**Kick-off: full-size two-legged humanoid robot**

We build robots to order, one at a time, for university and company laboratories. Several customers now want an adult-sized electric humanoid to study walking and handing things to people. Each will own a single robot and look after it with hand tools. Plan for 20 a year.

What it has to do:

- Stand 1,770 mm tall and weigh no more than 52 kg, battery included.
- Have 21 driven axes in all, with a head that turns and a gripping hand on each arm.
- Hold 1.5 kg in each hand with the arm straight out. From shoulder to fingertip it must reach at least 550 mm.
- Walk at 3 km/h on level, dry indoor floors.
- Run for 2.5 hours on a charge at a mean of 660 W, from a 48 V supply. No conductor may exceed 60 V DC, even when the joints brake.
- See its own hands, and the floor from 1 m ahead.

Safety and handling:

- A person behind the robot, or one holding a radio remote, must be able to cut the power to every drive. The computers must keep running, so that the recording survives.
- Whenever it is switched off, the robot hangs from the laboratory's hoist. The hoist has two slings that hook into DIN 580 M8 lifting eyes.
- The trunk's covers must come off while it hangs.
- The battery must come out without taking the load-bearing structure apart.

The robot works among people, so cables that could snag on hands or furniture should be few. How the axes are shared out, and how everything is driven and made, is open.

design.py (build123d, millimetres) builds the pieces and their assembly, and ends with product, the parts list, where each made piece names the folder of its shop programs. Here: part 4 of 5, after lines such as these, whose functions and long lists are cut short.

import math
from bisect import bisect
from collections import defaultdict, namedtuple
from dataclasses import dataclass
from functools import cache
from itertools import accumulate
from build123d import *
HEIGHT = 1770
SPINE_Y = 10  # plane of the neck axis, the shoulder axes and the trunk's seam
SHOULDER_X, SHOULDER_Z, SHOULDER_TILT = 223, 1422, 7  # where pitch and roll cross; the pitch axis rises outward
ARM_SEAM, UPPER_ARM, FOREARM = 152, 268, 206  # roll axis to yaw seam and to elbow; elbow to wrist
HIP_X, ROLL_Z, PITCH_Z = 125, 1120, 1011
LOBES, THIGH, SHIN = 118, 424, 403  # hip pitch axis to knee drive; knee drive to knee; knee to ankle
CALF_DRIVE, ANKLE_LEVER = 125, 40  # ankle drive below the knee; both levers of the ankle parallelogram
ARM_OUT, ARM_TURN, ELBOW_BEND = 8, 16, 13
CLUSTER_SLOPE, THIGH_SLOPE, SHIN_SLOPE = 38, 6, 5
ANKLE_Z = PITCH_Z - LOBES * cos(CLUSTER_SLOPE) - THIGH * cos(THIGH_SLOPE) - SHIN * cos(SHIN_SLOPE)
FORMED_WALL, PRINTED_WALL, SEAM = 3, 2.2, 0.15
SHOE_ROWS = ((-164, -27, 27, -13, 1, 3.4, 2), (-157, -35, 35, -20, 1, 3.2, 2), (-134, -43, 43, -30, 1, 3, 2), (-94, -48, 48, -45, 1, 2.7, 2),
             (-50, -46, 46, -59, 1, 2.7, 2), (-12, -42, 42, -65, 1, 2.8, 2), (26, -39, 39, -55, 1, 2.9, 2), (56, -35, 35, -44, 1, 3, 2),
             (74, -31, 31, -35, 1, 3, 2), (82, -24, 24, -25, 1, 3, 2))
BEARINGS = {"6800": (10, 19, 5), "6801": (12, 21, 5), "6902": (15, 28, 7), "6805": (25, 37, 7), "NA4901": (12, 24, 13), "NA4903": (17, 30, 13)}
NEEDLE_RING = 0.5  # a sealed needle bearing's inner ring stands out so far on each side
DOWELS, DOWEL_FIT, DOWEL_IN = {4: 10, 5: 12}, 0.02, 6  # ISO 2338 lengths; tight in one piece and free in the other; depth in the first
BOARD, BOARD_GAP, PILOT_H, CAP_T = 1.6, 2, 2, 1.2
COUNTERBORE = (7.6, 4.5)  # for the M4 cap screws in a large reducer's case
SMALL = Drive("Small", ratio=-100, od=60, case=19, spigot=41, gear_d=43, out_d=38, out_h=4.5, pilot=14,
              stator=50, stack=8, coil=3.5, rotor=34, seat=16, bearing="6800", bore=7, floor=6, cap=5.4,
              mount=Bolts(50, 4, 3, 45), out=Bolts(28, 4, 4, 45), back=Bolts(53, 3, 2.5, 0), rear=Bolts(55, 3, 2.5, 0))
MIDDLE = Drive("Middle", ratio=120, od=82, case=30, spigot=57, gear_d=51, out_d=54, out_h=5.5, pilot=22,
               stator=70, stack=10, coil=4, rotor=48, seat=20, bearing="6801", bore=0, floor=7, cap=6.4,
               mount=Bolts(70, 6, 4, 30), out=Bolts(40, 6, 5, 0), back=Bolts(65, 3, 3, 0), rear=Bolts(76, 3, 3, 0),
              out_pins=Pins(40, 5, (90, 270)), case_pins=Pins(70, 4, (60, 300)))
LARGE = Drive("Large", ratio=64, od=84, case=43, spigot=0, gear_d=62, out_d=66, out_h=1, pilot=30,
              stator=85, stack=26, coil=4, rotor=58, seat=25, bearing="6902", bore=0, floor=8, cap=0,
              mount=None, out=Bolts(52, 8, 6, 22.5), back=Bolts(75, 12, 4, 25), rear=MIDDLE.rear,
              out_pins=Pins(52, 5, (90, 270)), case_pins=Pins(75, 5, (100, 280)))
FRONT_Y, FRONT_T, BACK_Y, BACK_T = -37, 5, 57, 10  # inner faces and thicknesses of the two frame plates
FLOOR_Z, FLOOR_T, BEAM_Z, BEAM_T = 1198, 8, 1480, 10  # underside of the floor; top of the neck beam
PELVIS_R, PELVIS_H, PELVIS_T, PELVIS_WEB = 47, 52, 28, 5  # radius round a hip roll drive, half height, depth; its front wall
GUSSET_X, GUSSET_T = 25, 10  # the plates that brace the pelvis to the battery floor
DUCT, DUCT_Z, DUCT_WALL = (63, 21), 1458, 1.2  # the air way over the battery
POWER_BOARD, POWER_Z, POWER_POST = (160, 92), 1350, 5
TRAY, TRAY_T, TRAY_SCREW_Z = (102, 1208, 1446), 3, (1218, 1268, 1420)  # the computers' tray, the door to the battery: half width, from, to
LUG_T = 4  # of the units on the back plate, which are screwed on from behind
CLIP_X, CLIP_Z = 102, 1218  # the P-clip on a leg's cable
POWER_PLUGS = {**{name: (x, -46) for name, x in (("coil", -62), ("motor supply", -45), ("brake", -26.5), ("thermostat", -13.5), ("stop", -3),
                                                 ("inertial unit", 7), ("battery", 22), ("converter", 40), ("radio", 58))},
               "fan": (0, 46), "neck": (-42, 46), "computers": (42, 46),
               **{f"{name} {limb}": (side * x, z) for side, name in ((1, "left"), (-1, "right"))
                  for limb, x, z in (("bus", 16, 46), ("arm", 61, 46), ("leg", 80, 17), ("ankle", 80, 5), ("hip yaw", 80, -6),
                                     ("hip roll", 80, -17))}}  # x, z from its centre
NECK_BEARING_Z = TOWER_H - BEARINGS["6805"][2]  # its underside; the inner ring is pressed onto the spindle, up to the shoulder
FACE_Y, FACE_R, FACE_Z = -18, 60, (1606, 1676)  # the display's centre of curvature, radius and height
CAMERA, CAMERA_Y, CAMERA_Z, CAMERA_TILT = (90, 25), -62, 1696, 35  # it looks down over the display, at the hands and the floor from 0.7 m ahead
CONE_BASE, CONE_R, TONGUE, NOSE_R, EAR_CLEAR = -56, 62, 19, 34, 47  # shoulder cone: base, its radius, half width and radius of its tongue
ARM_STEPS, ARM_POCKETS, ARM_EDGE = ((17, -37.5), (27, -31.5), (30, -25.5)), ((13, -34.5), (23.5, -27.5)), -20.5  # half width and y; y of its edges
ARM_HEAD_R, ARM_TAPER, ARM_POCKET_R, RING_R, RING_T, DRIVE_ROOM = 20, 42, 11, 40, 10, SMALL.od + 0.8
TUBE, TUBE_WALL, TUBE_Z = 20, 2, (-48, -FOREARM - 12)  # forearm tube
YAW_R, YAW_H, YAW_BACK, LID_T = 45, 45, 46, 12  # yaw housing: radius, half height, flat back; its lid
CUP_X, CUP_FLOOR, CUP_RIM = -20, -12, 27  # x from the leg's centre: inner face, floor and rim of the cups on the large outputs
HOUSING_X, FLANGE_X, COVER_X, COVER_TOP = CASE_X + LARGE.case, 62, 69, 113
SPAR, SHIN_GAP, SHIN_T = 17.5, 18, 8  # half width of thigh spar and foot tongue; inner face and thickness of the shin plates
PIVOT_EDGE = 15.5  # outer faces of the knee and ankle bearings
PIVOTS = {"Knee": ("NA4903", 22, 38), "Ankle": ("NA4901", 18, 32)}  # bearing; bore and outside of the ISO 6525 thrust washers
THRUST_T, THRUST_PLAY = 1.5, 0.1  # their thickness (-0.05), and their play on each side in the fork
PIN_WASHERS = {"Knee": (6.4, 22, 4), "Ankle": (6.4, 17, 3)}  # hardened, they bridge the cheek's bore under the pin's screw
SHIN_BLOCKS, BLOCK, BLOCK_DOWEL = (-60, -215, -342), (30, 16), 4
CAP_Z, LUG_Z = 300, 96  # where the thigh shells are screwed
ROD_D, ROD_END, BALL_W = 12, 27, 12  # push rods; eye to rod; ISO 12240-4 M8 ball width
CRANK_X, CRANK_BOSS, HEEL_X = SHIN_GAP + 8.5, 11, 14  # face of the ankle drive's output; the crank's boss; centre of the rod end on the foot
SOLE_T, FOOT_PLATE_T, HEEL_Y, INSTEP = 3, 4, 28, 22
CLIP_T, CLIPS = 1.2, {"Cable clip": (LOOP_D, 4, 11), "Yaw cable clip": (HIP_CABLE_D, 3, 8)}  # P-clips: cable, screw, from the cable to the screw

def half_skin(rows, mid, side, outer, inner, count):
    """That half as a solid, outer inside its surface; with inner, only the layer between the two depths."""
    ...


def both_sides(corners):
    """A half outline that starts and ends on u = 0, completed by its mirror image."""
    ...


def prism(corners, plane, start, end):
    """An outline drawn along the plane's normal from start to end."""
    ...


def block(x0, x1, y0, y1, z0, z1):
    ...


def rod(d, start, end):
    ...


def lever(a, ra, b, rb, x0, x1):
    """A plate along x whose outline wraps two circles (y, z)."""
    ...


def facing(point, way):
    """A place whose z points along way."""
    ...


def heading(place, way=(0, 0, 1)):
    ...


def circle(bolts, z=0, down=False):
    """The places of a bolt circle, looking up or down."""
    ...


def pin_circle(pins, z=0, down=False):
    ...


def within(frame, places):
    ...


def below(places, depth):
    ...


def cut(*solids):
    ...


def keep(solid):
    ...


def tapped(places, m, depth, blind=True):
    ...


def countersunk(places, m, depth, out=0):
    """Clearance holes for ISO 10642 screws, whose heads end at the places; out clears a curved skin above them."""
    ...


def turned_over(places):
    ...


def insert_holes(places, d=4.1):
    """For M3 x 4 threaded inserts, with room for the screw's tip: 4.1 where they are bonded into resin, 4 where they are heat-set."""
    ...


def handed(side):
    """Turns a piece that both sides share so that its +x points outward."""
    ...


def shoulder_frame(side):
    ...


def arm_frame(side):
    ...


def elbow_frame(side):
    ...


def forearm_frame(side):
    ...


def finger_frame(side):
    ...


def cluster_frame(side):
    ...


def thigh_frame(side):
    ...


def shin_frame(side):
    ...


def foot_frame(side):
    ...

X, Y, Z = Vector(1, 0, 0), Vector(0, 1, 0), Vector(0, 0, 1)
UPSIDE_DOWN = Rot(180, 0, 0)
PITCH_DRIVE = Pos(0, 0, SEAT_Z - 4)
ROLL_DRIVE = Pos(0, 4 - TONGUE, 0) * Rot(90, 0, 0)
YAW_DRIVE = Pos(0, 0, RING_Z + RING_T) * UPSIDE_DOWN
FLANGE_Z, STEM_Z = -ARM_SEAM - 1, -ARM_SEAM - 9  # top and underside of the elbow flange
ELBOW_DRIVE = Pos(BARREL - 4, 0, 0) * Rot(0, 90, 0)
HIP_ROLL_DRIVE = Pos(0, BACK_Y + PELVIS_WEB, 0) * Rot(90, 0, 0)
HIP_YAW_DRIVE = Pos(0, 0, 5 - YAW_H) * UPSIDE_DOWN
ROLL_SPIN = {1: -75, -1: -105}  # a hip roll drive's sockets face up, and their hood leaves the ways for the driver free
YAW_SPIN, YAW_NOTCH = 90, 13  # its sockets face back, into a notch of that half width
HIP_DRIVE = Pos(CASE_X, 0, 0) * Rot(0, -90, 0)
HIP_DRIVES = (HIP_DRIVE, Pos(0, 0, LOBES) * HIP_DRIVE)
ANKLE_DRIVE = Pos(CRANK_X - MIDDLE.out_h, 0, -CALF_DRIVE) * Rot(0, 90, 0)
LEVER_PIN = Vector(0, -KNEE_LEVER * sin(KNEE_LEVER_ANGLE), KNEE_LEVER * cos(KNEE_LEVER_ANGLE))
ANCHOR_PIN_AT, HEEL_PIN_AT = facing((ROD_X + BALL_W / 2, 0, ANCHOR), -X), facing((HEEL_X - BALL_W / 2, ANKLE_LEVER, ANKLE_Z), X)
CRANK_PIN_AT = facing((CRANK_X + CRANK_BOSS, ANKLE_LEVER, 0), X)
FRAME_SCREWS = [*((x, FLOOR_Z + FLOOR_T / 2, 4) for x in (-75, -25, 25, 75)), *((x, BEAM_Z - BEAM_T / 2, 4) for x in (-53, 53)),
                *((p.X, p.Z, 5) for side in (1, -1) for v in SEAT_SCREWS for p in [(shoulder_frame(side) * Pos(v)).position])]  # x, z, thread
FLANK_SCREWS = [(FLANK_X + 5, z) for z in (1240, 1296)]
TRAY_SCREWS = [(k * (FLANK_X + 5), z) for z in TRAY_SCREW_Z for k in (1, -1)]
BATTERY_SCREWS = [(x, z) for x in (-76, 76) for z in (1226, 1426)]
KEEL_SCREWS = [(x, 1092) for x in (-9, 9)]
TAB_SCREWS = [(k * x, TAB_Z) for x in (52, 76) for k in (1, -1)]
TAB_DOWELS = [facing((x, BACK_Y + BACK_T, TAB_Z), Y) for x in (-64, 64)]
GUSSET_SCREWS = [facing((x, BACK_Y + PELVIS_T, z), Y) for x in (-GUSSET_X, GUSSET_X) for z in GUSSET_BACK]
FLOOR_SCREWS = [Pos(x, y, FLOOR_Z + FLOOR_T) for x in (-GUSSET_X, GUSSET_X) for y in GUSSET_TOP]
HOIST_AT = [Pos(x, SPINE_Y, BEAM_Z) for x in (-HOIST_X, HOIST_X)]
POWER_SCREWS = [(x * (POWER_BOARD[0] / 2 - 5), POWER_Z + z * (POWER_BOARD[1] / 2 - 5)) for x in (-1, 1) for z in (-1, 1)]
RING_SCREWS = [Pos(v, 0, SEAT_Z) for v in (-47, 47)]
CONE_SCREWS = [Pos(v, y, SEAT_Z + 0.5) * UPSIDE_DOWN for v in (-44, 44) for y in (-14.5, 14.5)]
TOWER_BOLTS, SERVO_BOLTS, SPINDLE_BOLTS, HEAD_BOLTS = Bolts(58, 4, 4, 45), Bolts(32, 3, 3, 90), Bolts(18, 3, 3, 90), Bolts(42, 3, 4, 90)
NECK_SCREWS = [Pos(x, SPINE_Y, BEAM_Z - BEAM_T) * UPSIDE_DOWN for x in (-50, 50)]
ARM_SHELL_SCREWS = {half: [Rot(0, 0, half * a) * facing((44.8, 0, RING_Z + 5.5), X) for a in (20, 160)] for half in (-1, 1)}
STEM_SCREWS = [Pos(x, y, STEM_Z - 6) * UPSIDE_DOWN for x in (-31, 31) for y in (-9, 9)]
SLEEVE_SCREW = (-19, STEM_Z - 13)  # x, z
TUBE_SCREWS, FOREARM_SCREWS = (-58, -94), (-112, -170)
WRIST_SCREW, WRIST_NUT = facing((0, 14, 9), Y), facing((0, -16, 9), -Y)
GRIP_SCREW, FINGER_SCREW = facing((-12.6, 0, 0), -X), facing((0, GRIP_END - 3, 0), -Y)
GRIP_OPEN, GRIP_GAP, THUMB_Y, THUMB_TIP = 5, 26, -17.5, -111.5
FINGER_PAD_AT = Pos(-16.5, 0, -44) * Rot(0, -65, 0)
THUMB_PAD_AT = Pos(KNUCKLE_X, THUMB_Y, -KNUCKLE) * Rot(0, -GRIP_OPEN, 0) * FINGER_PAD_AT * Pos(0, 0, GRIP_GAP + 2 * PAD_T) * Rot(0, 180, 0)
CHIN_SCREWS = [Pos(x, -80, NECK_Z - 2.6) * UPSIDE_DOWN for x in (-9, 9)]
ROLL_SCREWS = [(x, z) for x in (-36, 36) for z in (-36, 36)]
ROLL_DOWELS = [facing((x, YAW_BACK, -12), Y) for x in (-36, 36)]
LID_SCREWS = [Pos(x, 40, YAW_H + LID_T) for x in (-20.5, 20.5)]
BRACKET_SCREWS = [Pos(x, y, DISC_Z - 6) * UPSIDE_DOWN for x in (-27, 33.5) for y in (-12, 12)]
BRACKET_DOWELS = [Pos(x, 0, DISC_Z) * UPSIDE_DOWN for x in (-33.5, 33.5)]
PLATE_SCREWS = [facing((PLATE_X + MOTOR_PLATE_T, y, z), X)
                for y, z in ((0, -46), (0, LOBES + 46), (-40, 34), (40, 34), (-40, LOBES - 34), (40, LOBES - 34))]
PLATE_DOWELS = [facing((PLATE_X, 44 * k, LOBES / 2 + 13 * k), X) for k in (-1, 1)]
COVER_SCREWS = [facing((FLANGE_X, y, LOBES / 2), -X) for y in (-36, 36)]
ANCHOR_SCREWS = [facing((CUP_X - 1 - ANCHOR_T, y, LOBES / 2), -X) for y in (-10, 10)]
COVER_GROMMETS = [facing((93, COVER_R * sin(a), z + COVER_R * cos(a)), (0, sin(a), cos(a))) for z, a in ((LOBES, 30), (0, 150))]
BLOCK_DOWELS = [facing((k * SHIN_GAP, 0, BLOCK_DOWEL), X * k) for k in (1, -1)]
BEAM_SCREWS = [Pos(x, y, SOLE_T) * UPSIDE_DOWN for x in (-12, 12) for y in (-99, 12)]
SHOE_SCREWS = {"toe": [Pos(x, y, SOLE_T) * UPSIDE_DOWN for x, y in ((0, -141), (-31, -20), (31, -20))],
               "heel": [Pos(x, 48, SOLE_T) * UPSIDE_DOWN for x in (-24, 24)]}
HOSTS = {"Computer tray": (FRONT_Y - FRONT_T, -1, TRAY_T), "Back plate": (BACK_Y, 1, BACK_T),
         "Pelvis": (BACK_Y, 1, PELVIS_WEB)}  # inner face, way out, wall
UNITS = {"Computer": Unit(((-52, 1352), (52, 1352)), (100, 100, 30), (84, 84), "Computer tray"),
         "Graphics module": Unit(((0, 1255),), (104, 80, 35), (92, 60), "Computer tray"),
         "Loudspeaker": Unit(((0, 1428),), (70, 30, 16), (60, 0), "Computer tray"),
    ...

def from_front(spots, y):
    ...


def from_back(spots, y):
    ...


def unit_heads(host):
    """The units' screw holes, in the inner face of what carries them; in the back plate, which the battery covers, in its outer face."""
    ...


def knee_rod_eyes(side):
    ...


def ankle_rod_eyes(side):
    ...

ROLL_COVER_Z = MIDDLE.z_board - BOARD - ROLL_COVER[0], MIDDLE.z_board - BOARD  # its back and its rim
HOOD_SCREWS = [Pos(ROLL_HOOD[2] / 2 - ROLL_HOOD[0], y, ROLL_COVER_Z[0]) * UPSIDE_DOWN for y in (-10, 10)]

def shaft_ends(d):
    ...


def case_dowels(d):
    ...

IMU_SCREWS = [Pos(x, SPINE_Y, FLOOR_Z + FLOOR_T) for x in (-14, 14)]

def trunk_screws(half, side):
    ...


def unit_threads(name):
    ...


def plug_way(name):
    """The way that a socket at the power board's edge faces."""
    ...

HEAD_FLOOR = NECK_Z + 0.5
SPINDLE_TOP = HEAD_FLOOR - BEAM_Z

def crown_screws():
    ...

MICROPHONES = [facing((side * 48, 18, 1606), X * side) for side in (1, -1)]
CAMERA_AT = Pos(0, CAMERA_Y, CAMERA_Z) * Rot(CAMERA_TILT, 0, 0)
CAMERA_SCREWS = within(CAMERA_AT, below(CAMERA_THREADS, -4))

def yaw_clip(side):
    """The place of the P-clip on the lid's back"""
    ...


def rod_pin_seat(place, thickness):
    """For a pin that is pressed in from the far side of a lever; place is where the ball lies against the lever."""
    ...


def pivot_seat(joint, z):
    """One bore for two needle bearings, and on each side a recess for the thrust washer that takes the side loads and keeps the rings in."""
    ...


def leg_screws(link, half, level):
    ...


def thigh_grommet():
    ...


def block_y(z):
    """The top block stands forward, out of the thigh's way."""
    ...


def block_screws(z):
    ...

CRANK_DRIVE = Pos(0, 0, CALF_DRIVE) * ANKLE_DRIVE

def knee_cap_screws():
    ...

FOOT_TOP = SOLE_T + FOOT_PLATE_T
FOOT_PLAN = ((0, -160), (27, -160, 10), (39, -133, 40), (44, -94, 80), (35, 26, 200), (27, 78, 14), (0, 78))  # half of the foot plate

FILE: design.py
def make_foot_beam():
    """Instep, ankle tongue and heel lever in one."""
    with BuildPart() as beam:
        add(prism(((0, FOOT_TOP), (68, FOOT_TOP), (68, 18, 4), (26, 34, 8), (20, ANKLE_Z), (-18, ANKLE_Z), (-20, 70, 14), (-52, 53, 40),
                   (-108, 33, 6), (-112, FOOT_TOP)), Plane.YZ, -INSTEP, INSTEP))
        add([rod(37, (-INSTEP, 0, ANKLE_Z), (INSTEP, 0, ANKLE_Z)), lever((8, ANKLE_Z - 5), 13, (ANKLE_LEVER, ANKLE_Z), 9, -INSTEP, INSTEP)])
        fillet(beam.edges().filter_by(Axis.X).filter_by_position(Axis.Y, 15, 26).filter_by_position(Axis.Z, ANKLE_Z - 22, ANKLE_Z + 14), 5.5)
        for k in (1, -1):
            cut(prism(((-60, ANKLE_Z - 21), (80, ANKLE_Z - 21), (80, 140), (-60, 140)), Plane.YZ, k * SPAR, k * 30))
            cut(prism(((21, 140), (21, ANKLE_Z - 21, 3.2), (80, ANKLE_Z - 21), (80, 140)), Plane.YZ, k * (HEEL_X - BALL_W / 2), k * 30))
            cut(block(*sorted((k * 6, k * 30)), HEEL_Y - 1, 80, 0, 60))
        cut(prism(((-40, 11), (4, 11, 7), (10, 68, 7), (-48, 45, 30), (-92, 30, 7), (-92, 11, 7)), Plane.YZ, -30, 30))
        pivot_seat("Ankle", ANKLE_Z)
        rod_pin_seat(HEEL_PIN_AT, 2 * HEEL_X - BALL_W)
        tapped(below(BEAM_SCREWS, FOOT_PLATE_T), 5, 11)
    return beam.part


def make_foot_plate():
    with BuildPart() as plate:
        add(prism(both_sides(FOOT_PLAN), Plane.XY, SOLE_T, FOOT_TOP))
        countersunk(BEAM_SCREWS, 5, FOOT_PLATE_T)
        countersunk(SHOE_SCREWS["toe"] + SHOE_SCREWS["heel"], 3, FOOT_PLATE_T)
    return plate.part


def make_sole():
    with BuildPart() as sole:
        add(prism(both_sides([(x and x + 2.5, y - 2.5 * (y < -150) + 2.5 * (y > 70), *r) for x, y, *r in FOOT_PLAN]), Plane.XY, 0, SOLE_T))
        for d, places in ((8, BEAM_SCREWS), (6, SHOE_SCREWS["toe"] + SHOE_SCREWS["heel"])):  # ways for the key
            cut(*(p * rod(d, (0, 0, 0), (0, 0, SOLE_T)) for p in places))
    return sole.part


def make_shoe(end):
    """The white cover over the "toe" or the "heel"."""
    lying = Pos(0, 0, SOLE_T + 0.2) * Rot(-90, 0, 0)
    (y0, *_), (y1, *_) = SHOE_ROWS[0], SHOE_ROWS[-1]
    bosses = below(SHOE_SCREWS[end], FOOT_PLATE_T)
    with BuildPart() as shoe:
        add(lying * half_skin(SHOE_ROWS, 0, -1, 0, None, 20))
        room = lying * half_skin(SHOE_ROWS, 0, -1, PRINTED_WALL, None, 20) & block(-60, 60, y0 + 2.5, y1 - 2.5, 0, 99)
        cut(room - [p * rod(11, (0, 0, 0), (0, 0, -80)) for p in bosses],
            prism(both_sides([(x and x + 0.3, y - 0.3 * (y < -150) + 0.3 * (y > 70), *r) for x, y, *r in FOOT_PLAN]), Plane.XY, 0, FOOT_TOP))
        keep(block(-60, 60, *((y0 - 1, HEEL_Y - 0.4) if end == "toe" else (HEEL_Y + 0.4, y1 + 1)), SOLE_T + 0.4, 99))
        if end == "toe":
            cut(prism(both_sides(((0, 40), (INSTEP + 0.4, 40), (INSTEP + 0.4, -66, 60), (16, -108, 12), (0, -108))), Plane.XY, 0, 99))
        insert_holes(bosses)
    return shoe.part


# ---------------------------------------------------------------- the layout: every copy's place and body, and how it goes in
PLACES, BODIES = defaultdict(list), defaultdict(list, trunk=[])
JOINS, JOINTS, LOOPS, COUPLES, DRIVES, CABLES, TOOLS, SCREWS, DRIVE_AT = [], [], [], [], [], [], [], {}, {}
SIDES = {1: "left", -1: "right"}
SCREW_NAMES = {"ISO10642": "Countersunk screw", "ISO4762": "Cap screw", "ISO7380": "Button screw", "TAPPING": "Tapping screw"}


def fit(piece, body, place=Location()):
    """Places a copy and gives its name."""
    PLACES[piece].append(place)
    BODIES[body].append(f"{piece}-{len(PLACES[piece])}")
    return BODIES[body][-1]


def put(copies, way=None, travel=40):
    return {"put": [copies] if isinstance(copies, str) else list(copies)} | ({"from": list(Vector(way).normalized()), "travel": travel}
                                                                             if way is not None else {})


def group(name, steps, way=None, travel=40, path=None):
    """Builds a sub-assembly aside, then puts it in."""
    return [{"group": name, "steps": steps}, put("@" + name, way, travel) | ({"path": [list(v) for v in path]} if path else {})]


def screws(m, length, body, places, standard="ISO10642"):
    size = f"{m}x{length}" if standard == "TAPPING" else f"M{m}x{length}"
    name, ways = f"{SCREW_NAMES[standard]} {size}", defaultdict(list)
    SCREWS[name] = (standard, m, length, f"{standard} {size}")
    for p in places:
        ways[tuple(round(v, 6) for v in heading(p))].append(fit(name, body, p))
    return [put(copies, way, length + 2) for way, copies in ways.items()]


def joined(copy, host, how):
    JOINS.append([copy, host, how])
    return copy


def with_inserts(copy, body, places, how="glue"):
    return [put(copy), *(put(joined(fit("Insert M3", body, p), copy, how), heading(p), 6) for p in places)]


def dowels(d, host, body, places, how="press"):
    """In the faces of host that the places look out of. Those in a reducer are bonded, so that no press bears on its rollers."""
    return [put(joined(fit(f"Dowel {d}x{DOWELS[d]}", body, p), host, how), heading(p), DOWELS[d]) for p in below(places, DOWEL_IN)]


def bearing(name, place, outer, inner):
    """Both rings of a ball bearing; outer and inner are (body, the copy that the ring is pressed into or onto)."""
    rings = [fit(f"Bearing {name} {ring}", body, place) for ring, (body, _) in (("outer", outer), ("inner", inner))]
    JOINS.extend([ring, host, "press"] for ring, (_, host) in zip(rings, (outer, inner)) if host)
    return rings


def hinge(name, on, moves, place, axis, span=None):
    JOINTS.append({"name": name, "type": "hinge", "on": on, "moves": moves, "at": list(place.position), "axis": list(heading(place, axis))}
                  | ({"range": list(span)} if span else {}))


def cable(d, *points, finish="black rubber"):
    """points: (body, frame, (x, y, z), ...), ..."""
    CABLES.append({"d": d, "finish": finish, "through": [[body, list((frame * Pos(*p)).position)] for body, frame, *spots in points for p in spots]})


# Rated and peak N m at the output, and degrees a second. Rated is motor x ratio x efficiency; the drivers' current limits set the peaks.
# Small: 0.27 N m x 100 x 0.75; its size 17 gear bears a mean of 27 and peaks of 37. An arm held out with its load asks 13.
# Middle: 0.74 N m x 120 x 0.85. Standing on one leg asks 73 of hip roll.
# Large: 2.8 N m x 64 x 0.85. One leg under 500 N asks 104, 130 and 154 of the knee's drive at 30, 40 and 50 degrees, for half of each stride.
# The knee's four-bar passes on 0.22 of a large drive's torque when straight, 0.36 at 10 and 130 degrees, and 0.52 to 0.59 from 30 to 100 degrees.
# The knee is rated for that working range, at one ratio
RATINGS = {"Small": (20, 30, 240), "Middle": (75, 150, 180), "Large": (150, 300, 225), "knee": (78, 155, 380)}


def motor(d, name, at, fixed, output, housing, joint=None, turned=None):
    """Gives the steps that build a motor in its housing, up to the wave washer; those that slide the reducer onto the closed motor; and the
    reducer's output. joint: the hinge of the output, if it isn't the axis itself; turned: the output's place, if the stance has turned it."""
    rotor, axis, turned = f"{name} rotor", heading(at), turned or at
    unit = [fit(f"{d.name} reducer {part}", body, place)
            for part, body, place in (("case", fixed, at), ("output", output, turned), ("input", rotor, at))]
    shaft, stator = fit(f"{d.name} rotor shaft", rotor, at), joined(fit(f"{d.name} stator", fixed, at), housing, "glue")
    magnets = joined(fit(f"{d.name} rotor", rotor, at), shaft, "glue")
    sense = joined(fit("Encoder ring" if d.bore else "Encoder magnet", rotor, at * Pos(0, 0, shaft_ends(d)[1])), shaft, "glue")
    joined(unit[2], shaft, "glue")
    front, rear = (bearing(d.bearing, at * Pos(0, 0, z), (fixed, None), (rotor, shaft)) for z in (d.z_floor, d.z_washer))
    washer = fit(f"{d.name} wave washer", fixed, at * Pos(0, 0, d.z_washer) * UPSIDE_DOWN)
    hinge(rotor, fixed, rotor, at, Z)
    COUPLES.append({"follows": rotor, "drive": joint or name, "ratio": d.ratio, "between": [unit[2], unit[1]], "unit": True})
    DRIVES.append({"joint": name, "by": [stator, magnets], **dict(zip(("rated", "peak", "speed"), RATINGS.get(name.split()[-1], RATINGS[d.name])))})
    DRIVE_AT[name] = at
    for lead in d.leads:
        cable(d.wire, (fixed, at * lead, (0, 0, d.z_rear + 1), (0, 0, d.z_board)), finish="red plastic")
    top, coil_end = d.z_board - BOARD, d.z_stack - d.stack - d.coil
    cable(0.3, (fixed, at * d.groove, (-3, 0, -d.case), (-3, 0, d.z_floor + 1), (-2, 0, d.z_floor - 0.4), (0, 0, d.z_floor - 1),
                (0.6, 0, d.z_floor - 2.5), (0.6, 0, d.z_stack), (0.6, 0, d.z_stack - d.stack), (-1, 0, coil_end + 2), (-2.4, 0, coil_end),
                (-3.4, 0, coil_end - 0.5)),
          (fixed, at * d.sense, *((0, 0, z) for z in (d.z_rear - 0.6, d.z_shield, d.z_board, top - 0.5)), (-2.5, 0, top - 1.5)),
          finish="orange plastic")  # the output's encoder
    rotor_set = [put(shaft), put(magnets, -axis, 45), put(front, axis, 30), put(rear, -axis, 15), put(sense, -axis, 10)]
    reducer = group(f"{name} reducer", [put(unit), *dowels(d.out_pins.d, unit[1], output, within(turned, pin_circle(d.out_pins, d.out_h)), "glue"),
                                        *dowels(d.case_pins.d, unit[0], fixed, within(at, case_dowels(d)), "glue")], axis, 20
                    ) if d.out_pins else [put(unit, axis, 20)]
    heads, standard = (circle(d.back), "ISO10642") if d.mount else (circle(d.back, -COUNTERBORE[1]), "ISO4762")
    return ([put(stator, -axis, 40), *group(f"{name} rotor set", rotor_set, -axis, 70), put(washer, -axis, 10)],
            [*reducer, *screws(d.back.m, {"Small": 25, "Middle": 35, "Large": 45}[d.name], fixed, within(at, heads), standard)], unit[1])


def drive(d, name, at, fixed, output, wall, joint=None, travel=80, turned=None, spin=0, path=None, loom=False, outside=False):
    """A complete small or middle drive, and the screws that hold it to a wall. spin turns its sockets toward their cables;
    loom: one passes its bore; outside: no shell covers it."""
    at, turned = at * Rot(0, 0, spin), turned or at
    axis, housing = heading(at), fit(f"{d.name} motor housing", fixed, at)
    inside, reducer, flange = motor(d, name, at, fixed, output, housing, joint, turned)
    cap, z_cap = ("Roll drive cover", ROLL_COVER_Z[0]) if outside else (f"{d.name} drive cap", d.z_end)
    steps = [put(housing), *inside, put(fit(f"{d.name} bearing shield", fixed, at), -axis, 15),
             put(fit("Arm driver board" if d.bore else "Leg driver board", fixed, at * Pos(0, 0, d.z_board) * UPSIDE_DOWN), -axis, 10)]
    if loom:
        steps += [put(fit("Cable bush", fixed, at), -axis, 10)]
    steps += [put(fit(cap, fixed, at), -axis, 10), *screws(d.rear.m, 20 if d.bore else 25, fixed, within(at, circle(d.rear, z_cap, down=True))), *reducer]
    if outside:
        steps += [put(fit("Roll cover plate", fixed, at), axis, 10), *screws(3, 14, fixed, within(at, HOOD_SCREWS))]
    if d.bore:
        steps += [put(joined(fit("Cable tube", output, turned), flange, "glue"), axis, 60)]
    return [*group(f"{name} drive", steps, None if path else -axis, travel, path),
            *screws(d.mount.m, {4: 10, 5: 12, 10: 16}[wall], fixed, within(at, circle(d.mount, wall)))]


def output_screws(d, at, body, thickness, length):
    return screws(d.out.m, length, body, within(at, circle(d.out, d.out_h + thickness)))

def neck_and_head():
    at, top = Pos(0, SPINE_Y, BEAM_Z), Pos(0, SPINE_Y, HEAD_FLOOR + 7)
    servo = [fit("Neck servo case", "trunk", at), fit("Neck servo output", "head", at)]
    tower, spindle, jaw, carrier = fit("Neck tower", "trunk", at), fit("Neck spindle", "head", at), fit("Jaw", "head"), fit("Face carrier", "head")
    hinge("neck", "trunk", "head", at, Z, (-60, 60))
    DRIVES.append({"joint": "neck", "by": servo, "rated": 2, "peak": 4, "speed": 180})
    face = [put(carrier), put(joined(fit("Display", "head"), carrier, "glue"), -Y, 20), put(fit("Depth camera", "head", CAMERA_AT), heading(CAMERA_AT), 10),
            *screws(3, 10, "head", CAMERA_SCREWS, "ISO4762")]
    rings = bearing("6805", at * Pos(0, 0, NECK_BEARING_Z), ("trunk", None), ("head", spindle))
    ears = [put(joined(fit("Microphone", "head", p), jaw, "glue"), -heading(p), 10) for p in MICROPHONES]
    return [put(fit("Neck beam", "trunk")), put(servo, Z), *screws(3, 16, "trunk", within(at, circle(SERVO_BOLTS, -BEAM_T, down=True))),
            put(tower, Z, 50),
            *screws(4, 12, "trunk", within(at, circle(TOWER_BOLTS, 5))),
            *group("neck cover", with_inserts(fit("Neck cover", "trunk"), "trunk", below(NECK_SCREWS, BEAM_T)), Z, 100),
            *screws(3, 16, "trunk", NECK_SCREWS, "ISO4762"),
            *group("neck spindle", [put(spindle), put(rings, -Z, 30)], Z),
            *screws(3, 40, "head", within(at, circle(SPINDLE_BOLTS, SPINDLE_TOP))),
            *group("jaw", with_inserts(jaw, "head", below(crown_screws(), PRINTED_WALL + 0.6) + below(CHIN_SCREWS, 3.1), "press") + ears, Z, 20),
            *group("face", face, Z, 150), *screws(4, 12, "head", within(top, circle(HEAD_BOLTS))),
            put(fit("Visor", "head"), -Y, 120), *screws(3, 8, "head", CHIN_SCREWS), put(fit("Crown", "head"), Y, 110),
            *screws(3, 8, "head", crown_screws())]


def hand(side, forearm):
    name, wrist, knuckle = SIDES[side], forearm_frame(side) * Pos(0, 0, -FOREARM), finger_frame(side)
    fingers, palm = f"{name} fingers", fit(f"Palm {name}", forearm, wrist)
    unit = [fit("Grip motor case", forearm, knuckle), fit("Grip motor shaft", fingers, knuckle)]
    hinge(f"{name} gripper", forearm, fingers, knuckle, Y, (-42, 20))
    DRIVES.append({"joint": f"{name} gripper", "by": unit, "rated": 1, "peak": 2, "speed": 60})
    TOOLS.append({"on": palm, "at": list((wrist * Pos(0, 0, -90)).position), "payload_kg": 1.5})
    finger, thumb = fit("Finger block", fingers, knuckle), wrist * handed(side) * Pos(0, (side - 1) * THUMB_Y, 0)
    pad = lambda piece, host, body, at: put(joined(fit(piece, body, at), host, "glue"), heading(at), 8)
    steps = [*with_inserts(palm, forearm, [wrist * WRIST_NUT], "press"), pad("Thumb pad", palm, forearm, thumb * THUMB_PAD_AT),
             *group(f"{name} finger set", [put(finger), pad("Finger pad", finger, fingers, knuckle * FINGER_PAD_AT)], heading(knuckle, (0.6, 0, -1))),
             put(unit, heading(knuckle, Y), 70),
             *screws(3, 8, forearm, [knuckle * GRIP_SCREW]), *screws(3, 8, fingers, [knuckle * FINGER_SCREW])]
    return [*group(f"{name} hand", steps, heading(wrist, -Z)), *screws(3, 30, forearm, [wrist * WRIST_SCREW])]


def arm(side):
    """The right arm's frame is the left one's, turned half round."""
    name = SIDES[side]
    cone, upper, elbow, forearm = (f"{name} {link}" for link in ("shoulder", "upper arm", "elbow link", "forearm"))
    s, u, e, f = shoulder_frame(side), *(frame(side) * handed(side) for frame in (arm_frame, elbow_frame, forearm_frame))
    hinge(f"{name} shoulder pitch", "trunk", cone, s, -side * Z, (-60, 150))
    hinge(f"{name} shoulder roll", cone, upper, u, -Y, (SHOULDER_TILT - ARM_OUT - 10, SHOULDER_TILT - ARM_OUT + 110))
    hinge(f"{name} arm yaw", upper, elbow, u, side * Z, (-90 - ARM_TURN, 90 - ARM_TURN))
    hinge(f"{name} elbow", elbow, forearm, f, -side * X, (-ELBOW_BEND, 120 - ELBOW_BEND))
    out, down, across, back = heading(s), heading(u, -Z), heading(f, X), heading(u, Y)
    elbow_drive = e * Pos(0, 0, -UPPER_ARM) * ELBOW_DRIVE
    shell_screws = [f * facing((-TUBE / 2 - 5, 0, z), -X) for z in FOREARM_SCREWS]
    sleeve = lambda half: elbow_frame(side) * facing((side * SLEEVE_SCREW[0], half * 30, SLEEVE_SCREW[1]), Y * half)
    steps = [
        put(fit("Shoulder seat", "trunk", s)), *drive(SMALL, f"{name} shoulder pitch", s * PITCH_DRIVE, "trunk", cone, 4, spin=-90 * side, loom=True),
        put(fit("Shoulder ring", "trunk", s), out, 10), *screws(3, 8, "trunk", within(s, RING_SCREWS)),
        put(fit("Shoulder disc", cone, s), out, 10), *output_screws(SMALL, s * PITCH_DRIVE, cone, 6, 12),
        put(fit("Shoulder cone", cone, s), out, 10), *screws(4, 12, cone, within(s, CONE_SCREWS)),
        *drive(SMALL, f"{name} shoulder roll", s * ROLL_DRIVE, cone, upper, 4, turned=u * ROLL_DRIVE, spin=180),
        *group(f"{name} upper arm frame", [
            put(fit("Arm plate", upper, u)),
            *drive(SMALL, f"{name} arm yaw", u * YAW_DRIVE, upper, elbow, RING_T, turned=e * YAW_DRIVE, spin=90, path=(down * -6, back * 80),
                   loom=True)],
            -back, 70),
        *output_screws(SMALL, u * ROLL_DRIVE, upper, -TONGUE - 0.5 - ARM_STEPS[0][1], 25),
        put(fit("Elbow flange", elbow, e), down, 15), *output_screws(SMALL, e * YAW_DRIVE, elbow, YAW_DRIVE.position.Z - SMALL.out_h - STEM_Z, 20),
        put(fit("Elbow barrel", elbow, e), down, 10), *screws(4, 12, elbow, within(e, STEM_SCREWS)),
        *drive(SMALL, f"{name} elbow", elbow_drive, elbow, forearm, 4, turned=f * ELBOW_DRIVE),
        put(fit("Forearm lever", forearm, f), across, 30), *output_screws(SMALL, f * ELBOW_DRIVE, forearm, 6, 12),
        put(fit("Forearm tube", forearm, f), -across),
        *screws(5, 12, forearm, [f * facing((TUBE / 2 - TUBE_WALL, 0, z), -X) for z in TUBE_SCREWS], "ISO4762"),
        *hand(side, forearm)]
    for half, end in ((-1, "front"), (1, "back")):
        steps += [put(fit(f"Elbow sleeve {end} {name}", elbow, elbow_frame(side)), heading(elbow_frame(side), Y * half), 50),
                  *screws(3, 20, elbow, [sleeve(half)], "ISO4762"),
                  put(fit("Upper arm shell " + ("A" if half < 0 else "B"), upper, u), back * half, 55),
                  *screws(3, 10, upper, within(u, ARM_SHELL_SCREWS[half]))]
    outer = fit(f"Forearm shell outer {name}", forearm, forearm_frame(side))
    return [*steps, *group(f"{name} forearm shell", with_inserts(outer, forearm, [f * facing((TUBE / 2, 0, z), -X) for z in FOREARM_SCREWS]), across,
                           55),
            put(fit(f"Forearm shell inner {name}", forearm, forearm_frame(side)), -across, 55), *screws(3, 30, forearm, shell_screws, "ISO4762")]


def pivot_bearings(joint, at, link, host, shin):
    """Two bearings, their spacers and three washers, in a tongue; at lies on the axis with z along it."""
    name, way, edge = PIVOTS[joint][0], heading(at), PIVOT_EDGE
    width, ends = BEARINGS[name][2], sorted((at, at * UPSIDE_DOWN), key=lambda end: heading(end).X)
    far, near = (bearing(name, at * Pos(0, 0, z), (link, host), (shin, None)) for z in (-edge, edge - width))
    washers = [*(put(fit(f"{joint} thrust washer", link, end * Pos(0, 0, SHIN_GAP - THRUST_T - THRUST_PLAY)), heading(end), 5) for end in ends),
               put(fit(f"{joint} washer", shin, ends[1] * Pos(0, 0, edge + NEEDLE_RING)), X, 5)]
    outer = fit(f"{joint} outer spacer", link, at * Pos(0, 0, width - edge))
    inner = fit(f"{joint} inner spacer", shin, at * Pos(0, 0, width - edge + NEEDLE_RING))
    return [put(far, way), put(joined(outer, host, "glue"), way), put(inner, way), put(near, way, 20)], washers


def rod_pin(piece, host, body, at):
    """The step that presses a pin into its lever, and those that keep the rod's ball on it."""
    end = at * Pos(0, 0, BALL_W)
    return put(joined(fit(piece, body, at), host, "press"), heading(at) * (1 if piece == "Crank pin" else -1), 30), [
        put(fit("Rod pin washer", body, end), heading(at), 5), *screws(5, 8, body, [end * Pos(0, 0, 1.2)], "ISO7380")]


def pivot_pin(joint, at, shin):
    end = at * Pos(0, 0, SHIN_GAP + SHIN_T)
    return [put(fit(f"{joint} pin", shin, at), -heading(at), 60), put(fit(f"{joint} pin washer", shin, end), heading(at), 5),
            *screws(6, 12, shin, [end * Pos(0, 0, PIN_WASHERS[joint][2])], "ISO7380")]


def push_rod(joint, name, eyes, bodies):
    """A rod with two rod ends and their lock nuts; bodies: those of the two balls."""
    body, (a, b) = f"{name} {joint.lower()} rod", eyes
    way = (a - b).normalized()
    ends = [Location(Plane(p, x_dir=X - way * way.X, z_dir=way * k)) for p, k in ((a, 1), (b, -1))]
    steps = [put(fit(f"{joint} rod", body, ends[0] * Pos(0, 0, -ROD_END)))]
    for k, (end, holder) in enumerate(zip(ends, bodies)):
        eye = [put([fit("Rod end eye", body, end), fit("Rod end ball", holder, Pos(end.position))]),
               put(fit("Lock nut M8", body, end * Pos(0, 0, -ROD_END)), -heading(end), 20)]
        steps += group(f"{body} end {k + 1}", eye, heading(end), 20)
    hinge(body, bodies[0], body, Pos(a), X)
    LOOPS.append({"between": [body, bodies[1]], "at": list(b), "axis": [1, 0, 0]})
    return body, steps


def foot(side, shin):
    """The steps that build a foot, and those that later keep the rod on its heel."""
    name, at = SIDES[side], foot_frame(side)
    body = f"{name} foot"
    beam, plate = fit("Foot beam", body, at), fit("Foot plate", body, at)
    bearings, washers = pivot_bearings("Ankle", at * facing((0, 0, ANKLE_Z), X), body, beam, shin)
    toe, heel = (with_inserts(fit(f"{end.title()} cover", body, at), body, within(at, below(SHOE_SCREWS[end], FOOT_PLATE_T)))
                 for end in ("toe", "heel"))
    pin, keeper = rod_pin("Rod pin", beam, body, at * HEEL_PIN_AT)
    return [put(beam), pin, *bearings, put(plate, -Z, 10), *screws(5, 12, body, within(at, BEAM_SCREWS)), *group(f"{name} toe", toe, Z, 120),
            *group(f"{name} heel", heel, path=(Z * 5, Y * 70)),
            *screws(3, 8, body, within(at, SHOE_SCREWS["toe"] + SHOE_SCREWS["heel"])), put(joined(fit("Sole", body, at), plate, "glue"), -Z, 10),
            *washers], keeper


def lower_leg(side):
    name, at = SIDES[side], shin_frame(side)
    shin, crank, outer = f"{name} shin", f"{name} ankle crank", SHIN_GAP + SHIN_T
    level = at * Pos(0, 0, -CALF_DRIVE) * Rot(-SHIN_SLOPE, 0, 0)  # the crank lies level, like the heel lever
    hinge(f"{name} ankle", shin, f"{name} foot", at * Pos(0, 0, -SHIN), X, (-45, 45))
    hinge(crank, shin, crank, level, X)
    eyes = ankle_rod_eyes(side)
    rod_body, rod_steps = push_rod("Ankle", name, eyes, (crank, f"{name} foot"))
    block_heads = lambda k: [at * facing((k * outer, y, z), X * k) for z in SHIN_BLOCKS for y in block_screws(z)]
    (foot_steps, heel_keeper), crank_copy, blocks = foot(side, shin), fit("Ankle crank", crank, level), []
    crank_pin, crank_keeper = rod_pin("Crank pin", crank_copy, crank, level * CRANK_PIN_AT)
    for k, z in enumerate(SHIN_BLOCKS):
        place = at * Pos(0, block_y(z), z)
        piece = fit("Shin block" if k else "Knee block", shin, place)
        blocks += group(f"{shin} block {k + 1}", [put(piece), *dowels(4, piece, shin, within(place, BLOCK_DOWELS))], -X)
    return [put(fit("Shin drive plate", shin, at)),
            *drive(MIDDLE, f"{name} ankle", at * ANKLE_DRIVE, shin, crank, 5, crank, turned=level * CRANK_DRIVE),
            *group(f"{crank} set", [put(crank_copy), crank_pin], X, 10), *output_screws(MIDDLE, level * CRANK_DRIVE, crank, 6, 12),
            *blocks, *screws(5, 16, shin, block_heads(1)),
            put(fit("Shin plate", shin, at), -X), *screws(5, 16, shin, block_heads(-1)),
            *group(f"{name} foot set", foot_steps, heading(at, -Z), 50), *pivot_pin("Ankle", at * facing((0, 0, -SHIN), X), shin),
            *group(f"{rod_body} set", rod_steps, path=(X * 13, Y * 70)), *crank_keeper, *heel_keeper]


def hip_cluster(side, at):
    """Both large drives in their two-lobed housing; the pitch drive's output holds the hip bracket, the knee drive's the thigh."""
    name = SIDES[side]
    body, out = f"{name} hip cluster", X * side
    housing, plate, cover = fit("Hip housing", body, at), fit("Motor plate", body, at), fit("Hip cover", body, cover_frame(side))
    knee, knee_reducer, _ = motor(LARGE, f"{name} knee", at * HIP_DRIVES[0], body, f"{name} thigh", housing, f"{name} thigh swing",
                                  thigh_frame(side) * Pos(0, 0, THIGH) * handed(side) * HIP_DRIVE)
    pitch, pitch_reducer, _ = motor(LARGE, f"{name} hip pitch", at * HIP_DRIVES[1], body, f"{name} hip bracket", housing, None,
                                    Pos(side * HIP_X, 0, PITCH_Z) * handed(side) * HIP_DRIVE)
    steps = [put(housing), *dowels(4, housing, body, within(at, PLATE_DOWELS)), *knee, *pitch, put(plate, out, 15),
             *screws(3, 10, body, within(at, PLATE_SCREWS)), *knee_reducer, *pitch_reducer]
    for place in within(at, HIP_DRIVES):
        steps += [put(fit("Leg driver board", body, place * Pos(0, 0, LARGE.z_board) * UPSIDE_DOWN), out, 10),
                  *screws(3, 8, body, within(place, circle(LARGE.rear, LARGE.z_board - BOARD, down=True)), "ISO7380")]
    grommets = [put(joined(fit("Grommet", body, p), cover, "snap"), heading(p), 10) for p in within(cover_frame(side), COVER_GROMMETS)]
    return [*steps, *group(f"{name} hip cover", [put(cover), *grommets], out, 45), *screws(4, 30, body, within(at, COVER_SCREWS)),
            put(joined(fit("Cover panel", body, at * Location(Plane((COVER_TOP - 1, 0, LOBES / 2), x_dir=Z, z_dir=X))), cover, "glue"), out, 10)]


def cover_frame(side):
    """The right hip's cover is the left one's, end for end."""
    return cluster_frame(side) * Pos(0, 0, LOBES / 2) * Rot(0, 90 - 90 * side, 0) * Pos(0, 0, -LOBES / 2)


def leg(side):
    name, out = SIDES[side], X * side
    yaw, bracket, cluster, thigh, shin = (f"{name} {link}" for link in ("yaw housing", "hip bracket", "hip cluster", "thigh", "shin"))
    y, b, c, t, s = Pos(side * HIP_X, 0, ROLL_Z), Pos(side * HIP_X, 0,
                                                      PITCH_Z) * handed(side), cluster_frame(side) * handed(side), thigh_frame(side), shin_frame(side)
    hinge(f"{name} hip roll", "trunk", yaw, y, -side * Y, (-30, 35))
    hinge(f"{name} hip yaw", yaw, bracket, y, side * Z, (-45, 45))
    hinge(f"{name} hip pitch", bracket, cluster, b, -side * X, (-30, 100))
    hinge(f"{name} thigh swing", cluster, thigh, c, -side * X)  # the knee drive turns the thigh, and the rod folds the shin with it
    hinge(f"{name} knee", thigh, shin, s, X, (-THIGH_SLOPE - SHIN_SLOPE, 130 - THIGH_SLOPE - SHIN_SLOPE))
    hub = t * Pos(0, 0, THIGH) * handed(side)
    spar, anchor, knee_axis = fit(f"Thigh spar {name}", thigh, t), fit("Rod anchor", cluster, c), t * facing((0, 0, 0), out)
    pin = joined(fit("Hub pin", thigh, hub * facing((CUP_X, 0, 0), -X)), spar, "press")
    bearings, washers = pivot_bearings("Knee", knee_axis, thigh, spar, shin)
    inserts = lambda link, level, frame: within(frame, below(leg_screws(link, -1, level) + leg_screws(link, 1, level), FORMED_WALL))
    clamp = lambda z: screws(4, 14, thigh, within(t, from_back([(x, z) for x in (-9, 9)], 32)))
    eyes = knee_rod_eyes(side)
    rod_body, rod_steps = push_rod("Knee", name, eyes, (cluster, shin))
    lever_at, along = s * facing(LEVER_PIN, X), (eyes[1] - eyes[0]).normalized()
    housing, disc = fit("Yaw housing", yaw, y), fit("Yaw disc", bracket, b)
    anchor_pin, keeper = rod_pin("Rod pin", anchor, cluster, c * ANCHOR_PIN_AT)
    bush = joined(fit("Hub bush", cluster, c * facing((CUP_X - 1, 0, 0), -X)), anchor, "press")
    clip_screw = y * yaw_clip(side) * Pos(-CLIPS["Yaw cable clip"][2], 0, 0)
    steps = [
        put(housing), *dowels(5, housing, yaw, within(y, ROLL_DOWELS)),
        *drive(MIDDLE, f"{name} hip yaw", y * HIP_YAW_DRIVE, yaw, bracket, 5, travel=100, spin=YAW_SPIN),
        *group(f"{name} yaw lid", with_inserts(fit(f"Yaw lid {name}", yaw, y), yaw, [clip_screw]), Z, 10), *screws(3, 16, yaw, within(y, LID_SCREWS)),
        put(fit("Yaw cable clip", yaw, y * yaw_clip(side)), Y, 20), *screws(3, 8, yaw, [clip_screw * Pos(0, 0, 2 * CLIP_T)], "ISO7380"),
        *group(f"{name} yaw disc", [put(disc), *dowels(5, disc, bracket, within(b, BRACKET_DOWELS))], -Z, 10),
        *output_screws(MIDDLE, y * HIP_YAW_DRIVE, bracket, 8, 16),
        put(fit("Hip bracket", bracket, b), -Z, 10), *screws(5, 14, bracket, within(b, BRACKET_SCREWS)),
        *group(f"{name} cluster", hip_cluster(side, c), out, 60), *output_screws(LARGE, b * HIP_DRIVE, bracket, CUP_FLOOR - CUP_X, 20),
        *group(f"{name} thigh frame", [
            put(spar), *bearings, put(pin, -out, 12), *group(f"{name} thigh cap",
                with_inserts(fit(f"Thigh cap {name}", thigh, t), thigh, inserts("thigh", 1, t)), heading(t, -Z), 420), *clamp(CAP_Z),
            *group(f"{name} thigh lugs", with_inserts(fit("Thigh lugs", thigh, t), thigh, inserts("thigh", 0, t)), heading(t, Y), 60), *clamp(LUG_Z),
            *washers], -out, 120),
        *output_screws(LARGE, hub * HIP_DRIVE, thigh, CUP_FLOOR - CUP_X, 20),
        *group(f"{name} anchor", [put(anchor), anchor_pin, put(bush, -out, 12)], -out, 70), *screws(8, 80, cluster, within(c, ANCHOR_SCREWS)),
        *group(f"{rod_body} set", rod_steps, path=(out * -12.5, along * -18, Y * -10, out * 9, Y * -15, along * 223, Y * -120)), *keeper,
        *group(f"{name} lower leg", lower_leg(side), heading(s, -Z), 90), *pivot_pin("Knee", s * facing((0, 0, 0), X), shin),
        put([fit("Rod spacer", shin, lever_at * Pos(0, 0, z)) for z in (-SHIN_GAP, BALL_W / 2)], -Y),
        *screws(8, 55, shin, [lever_at * Pos(0, 0, SHIN_GAP + SHIN_T)])]
    cap_screw = within(s, from_back([(0, SHIN_BLOCKS[0])], block_y(SHIN_BLOCKS[0]) + BLOCK[0] / 2))
    steps += [*group(f"{name} knee cap", with_inserts(fit("Knee cap", shin, s), shin, inserts("shin", 0, s) + below(cap_screw, BLOCK[0])),
                     heading(s, -Y), 110),
              *screws(3, 35, shin, cap_screw, "ISO4762"), *screws(3, 16, shin, within(s, knee_cap_screws())),
              *group(f"{name} ankle cover", with_inserts(fit("Ankle cover", shin, s), shin, inserts("shin", 1, s)), heading(s, -Y), 110),
              *screws(4, 20, shin, within(s, from_front([(0, SHIN_BLOCKS[2])], -BLOCK[0] / 2 - 10)), "ISO4762")]
    for link, body, frame in (("thigh", thigh, t), ("shin", shin, s)):
        for half, end in ((-1, "front"), (1, "back")):
            shell = fit(f"{link.title()} shell {end}", body, frame)
            steps += [put(shell, heading(frame, Y * half), 100),
                      *screws(3, 8, body, within(frame, leg_screws(link, half, 0) + leg_screws(link, half, 1)))]
            if (link, half) == ("thigh", 1):
                steps += [put(joined(fit("Grommet", body, frame * thigh_grommet()), shell, "snap"), heading(frame * thigh_grommet()), 10)]
    return steps


def units_on(host):
    (y, way, wall), steps = HOSTS[host], []
    for name, unit in UNITS.items():
        if unit.host == host:
            places = [Location(Plane((x, y + way * (wall + unit.lift), z), x_dir=X * -way, z_dir=Y * way)) for x, z in unit.spots]
            steps += [put(fit(name, "trunk", p), Y * way) for p in places]
            if host == "Back plate":
                steps += screws(3, 10 + unit.lift, "trunk", turned_over(below(within(places[0], unit_threads(name)), LUG_T)), "ISO4762")
    return steps if host == "Back plate" else steps + screws(3, wall + 5, "trunk", unit_heads(host))


POWER_AT = Location(Plane((0, BACK_Y + BACK_T + POWER_POST, POWER_Z), x_dir=-X, z_dir=Y))


def frame_screws(plate, *heights):
    y, spots = (BACK_Y + BACK_T, from_back) if plate > 0 else (FRONT_Y - FRONT_T, from_front)
    return [step for m in (4, 5) for step in screws(m, 20 if plate > 0 else 14 + 2 * (m - 4), "trunk",
                                                    spots([(x, z) for x, z, size in FRAME_SCREWS if size == m and heights[0] < z < heights[1]], y))]

def robot():
    back, front = BACK_Y + BACK_T, FRONT_Y - FRONT_T
    flank_heads = [(k * x, z) for x, z in FLANK_SCREWS for k in (1, -1)]
    plate = fit("Back plate", "trunk")
    steps = [put(plate), *dowels(5, plate, "trunk", TAB_DOWELS), put(fit("Air duct", "trunk"), Y, 115), *units_on("Back plate"),
             put([fit("Board spacer", "trunk", p) for p in from_back(POWER_SCREWS, back)], Y, 10),
             put(fit("Power board", "trunk", POWER_AT), Y, 30),
             *screws(3, 12, "trunk", from_back(POWER_SCREWS, back + POWER_POST + BOARD), "ISO7380"),
             *group("floor", [put(fit("Battery floor", "trunk")), put(fit("Inertial unit", "trunk"), -Z, 10), *screws(3, 14, "trunk", IMU_SCREWS)],
                    -Y, 10), *frame_screws(1, 0, 1300),
             *group("pelvis", [put(fit("Pelvis", "trunk")), *units_on("Pelvis")], Y, 40),
             *screws(5, 20, "trunk", from_back(TAB_SCREWS, back + BACK_T)),
             put([fit("Pelvis gusset", "trunk", Pos(x, 0, 0)) for x in (-GUSSET_X, GUSSET_X)], -Y, 20),
             *screws(5, 40, "trunk", GUSSET_SCREWS), *screws(5, 20, "trunk", FLOOR_SCREWS),
             *group("keel", with_inserts(fit("Keel", "trunk"), "trunk", from_back(KEEL_SCREWS, BACK_Y)), -Z, 90),
             *screws(3, 10, "trunk", from_back(KEEL_SCREWS, BACK_Y + PELVIS_WEB), "ISO4762")]
    for side, name in SIDES.items():
        hip = Pos(side * HIP_X, 0, ROLL_Z)
        flank = with_inserts(fit(f"Flank {name}", "trunk"), "trunk", below(trunk_screws(-1, side) + trunk_screws(1, side), FORMED_WALL), "press")
        steps += [*drive(MIDDLE, f"{name} hip roll", hip * HIP_ROLL_DRIVE, "trunk", f"{name} yaw housing", PELVIS_WEB, travel=35, spin=ROLL_SPIN[side],
                         outside=True),
                  put(fit("Roll plate", f"{name} yaw housing", hip), -Y, 10),
                  *output_screws(MIDDLE, hip * HIP_ROLL_DRIVE, f"{name} yaw housing", BACK_Y - 0.5 - YAW_BACK, 20),
                  *group(f"{name} leg", leg(side), -Y, 250), *screws(6, 20, f"{name} yaw housing", within(hip, from_back(ROLL_SCREWS, BACK_Y - 0.5))),
                  *group(f"{name} flank", flank, -Y, 100), *group(f"{name} arm", arm(side), heading(shoulder_frame(side)), 80)]
    steps += [*screws(2.9, 19, "trunk", from_back(flank_heads, back), "TAPPING"), *frame_screws(1, 1300, 1450),
              put(fit("Front plate", "trunk"), -Y, 30), *frame_screws(-1, 1300, 1450),
              *screws(4, 14, "trunk", from_front([(x, z) for x, z, _ in FRAME_SCREWS if z < 1300], front), "ISO4762"),
              *screws(2.9, 16, "trunk", from_front(flank_heads, front), "TAPPING"),
              *group("neck and head", neck_and_head(), Z, 40), *frame_screws(1, 1450, HEIGHT), *frame_screws(-1, 1450, HEIGHT),
              put([fit("Hoist pillar", "trunk", p) for p in HOIST_AT], Z, 60),
              put(fit("Battery", "trunk"), -Y, 110), *screws(5, 20, "trunk", from_back(BATTERY_SCREWS, back)),
              *group("computers", [put(fit("Computer tray", "trunk")), *units_on("Computer tray")], -Y, 30),
              *screws(4, 8, "trunk", from_front(TRAY_SCREWS, front - TRAY_T), "ISO7380")]
    for side in SIDES:
        clip = Location(Plane((side * CLIP_X, back, CLIP_Z), x_dir=X * side, z_dir=Y))
        steps += [put(fit("Cable clip", "trunk", clip), Y, 20),
                  *screws(4, 10, "trunk", [clip * Pos(-CLIPS["Cable clip"][2], 0, 2 * CLIP_T)], "ISO7380")]
    for half, piece in ((-1, "Chest"), (1, "Back")):
        steps += [put(fit(piece, "trunk"), Y * half, 130), *screws(3, 8, "trunk", trunk_screws(half, 1) + trunk_screws(half, -1))]
    return steps


# ---------------------------------------------------------------- cables; only the hip loops show
WORLD = Location()


def power_plug(name):
    """A cable's first two points: the mouth of a socket at the power board's edge, and the end of its plug."""
    (x, z), y = POWER_PLUGS[name], BACK_Y + BACK_T + POWER_POST + BOARD + 4
    return [tuple(Vector(x, y, POWER_Z + z) + plug_way(name) * step) for step in (0, 5 if name.split()[-1] in ("fan", "bus") else 13)]


def drive_plug(d, name, body, shift=0):
    """The last two points of a cable that ends in a driver board's socket."""
    x, y, z = d.socket
    return body, DRIVE_AT[name], (x - 6, y + shift, z), (x, y + shift, z)


def backward(run):
    return (*run[:2], *run[:1:-1])


def trunk_cables():
    red, black, join = "red plastic", "black rubber", (52, 89, 1412)
    for d, finish, points in (
            (11, red, ((-30, BACK_Y, 1226), (-32, 70, 1225), (-45, 79, 1224), (-56, 79, 1230), (-58, 79, 1238))),  # pack to contactor
            (11, red, (*power_plug("motor supply"), (-45, 78, 1278))), (3, black, (*power_plug("coil"), (-62, 78, 1278))),
            (3, black, (*power_plug("stop"), (-3, 77, 1279))),
            (2, black, (*power_plug("thermostat"), (-17, 79, 1285), (-22, 81, 1281), (-23.5, 83, 1262), (-24, 89, 1236), (-34, 90, 1204),
                        (-43, 90, 1170), (-46, 87, 1148), (-46, 78, 1136))),
            (5, red, (*power_plug("brake"), (-27, 80, 1262), (-28, 88, 1236), (-38, 90, 1205), (-47, 90, 1170), (-51, 87, 1148), (-51, 78, 1136))),
            (3, red, (*power_plug("battery"), (25, 77, 1278), (25, 77, 1255), (25, 75, 1236), (24, 68, 1227), (24, BACK_Y, 1226))),
            (5, black, (*power_plug("converter"), (40, 76, 1276.5))), (3, black, (*power_plug("fan"), (0, 84, 1411))),
            (4, black, (*power_plug("radio"), (58, 85, 1278), (58, 86, 1235), (56, 86, 1200), (53, 90, 1172), (51, 88, 1150), (51, 80, 1138))),
            (3, black, ((-14, 76, 1196), (-13, 76, 1205), (-10, 70, 1217), (-8, BACK_Y, 1222))),  # power switch to pack
            (5, red, ((14, 76, 1196), (13, 77, 1205), (10, 71, 1218), (8, BACK_Y, 1223))),  # charging socket to pack
            (3, black, (*power_plug("inertial unit"), (18, 85, 1284), (31, 88, 1270), (38, 87, 1235), (40, 88, 1200), (38, 90, 1176), (26, 90, 1160),
                        (12, 84, 1146), (7, 66, 1146), (5, 48, 1164), (4, 37, 1186), (4, 28, 1192))),
            (3, black, (*power_plug("neck"), (-47, 77, 1432), (-50, 69, 1449), (-50, BACK_Y, 1453), (-47, 39, 1456), (-34, 30, DUCT_Z), (-24, 28, DUCT_Z),
                        (-11, 15, 1460), (-6.4, SPINE_Y, 1469), (-6.4, SPINE_Y, BEAM_Z))),
            (4, black, (*power_plug("left bus"), (22, 85, 1405), (36, 89, 1408), join)),
            (4, black, (*power_plug("right bus"), (-10, 86, 1404), (10, 92, 1404), (36, 93, 1407), join)),
            (5, black, (*power_plug("computers"), (45, 83, 1415), join)),
            (7, black, (join, (72, 89, 1407), (98, 85, 1386), (117, 74, 1350), (120, 50, 1340), (120, 10, 1345),
                        (118, -48, 1346), (110, -59, 1346), (102, -60, 1346))),
            (4, black, ((18, -75, 1330), (11, -83, 1330), (-11, -83, 1330), (-18, -75, 1330))),
            (4, black, ((24, -59, 1302), (24, -59, 1295))),
            (3, black, ((-24, -55, 1402), (-24, -55, 1413)))):
        cable(d, ("trunk", WORLD, *points), finish=finish)


def head_cables():
    fork = (6, 4, 1585)
    cable(6, ("trunk", WORLD, (20, -67, 1402), (16, -71, 1425), (6, -64, 1449), (0, -42, 1455), (0, -10, 1455), (0, 7, 1464), (0, SPINE_Y, BEAM_Z),
              (0, SPINE_Y, 1520)),
          ("head", WORLD, (0, SPINE_Y, 1550), (0, SPINE_Y, 1568), fork))
    cable(4, ("head", WORLD, fork, (12, -4, 1630), (14, -8, 1680), (14, -18, 1704)), ("head", CAMERA_AT, (14, 28, -1), (14, CAMERA[1] / 2, 0)))
    cable(1, ("head", WORLD, fork), ("head", Pos(12, FACE_Y - FACE_R, FACE_Z[0]), (0, 44, -11), (0, 10, -6), (0, 1.4, -3), (0, 0.7, 2)),
          finish="orange plastic")
    for side in SIDES:
        cable(1.5, ("head", WORLD, fork, (side * 14, 12, 1600), (side * 32, 18, 1606), (side * 48, 18, 1606)))
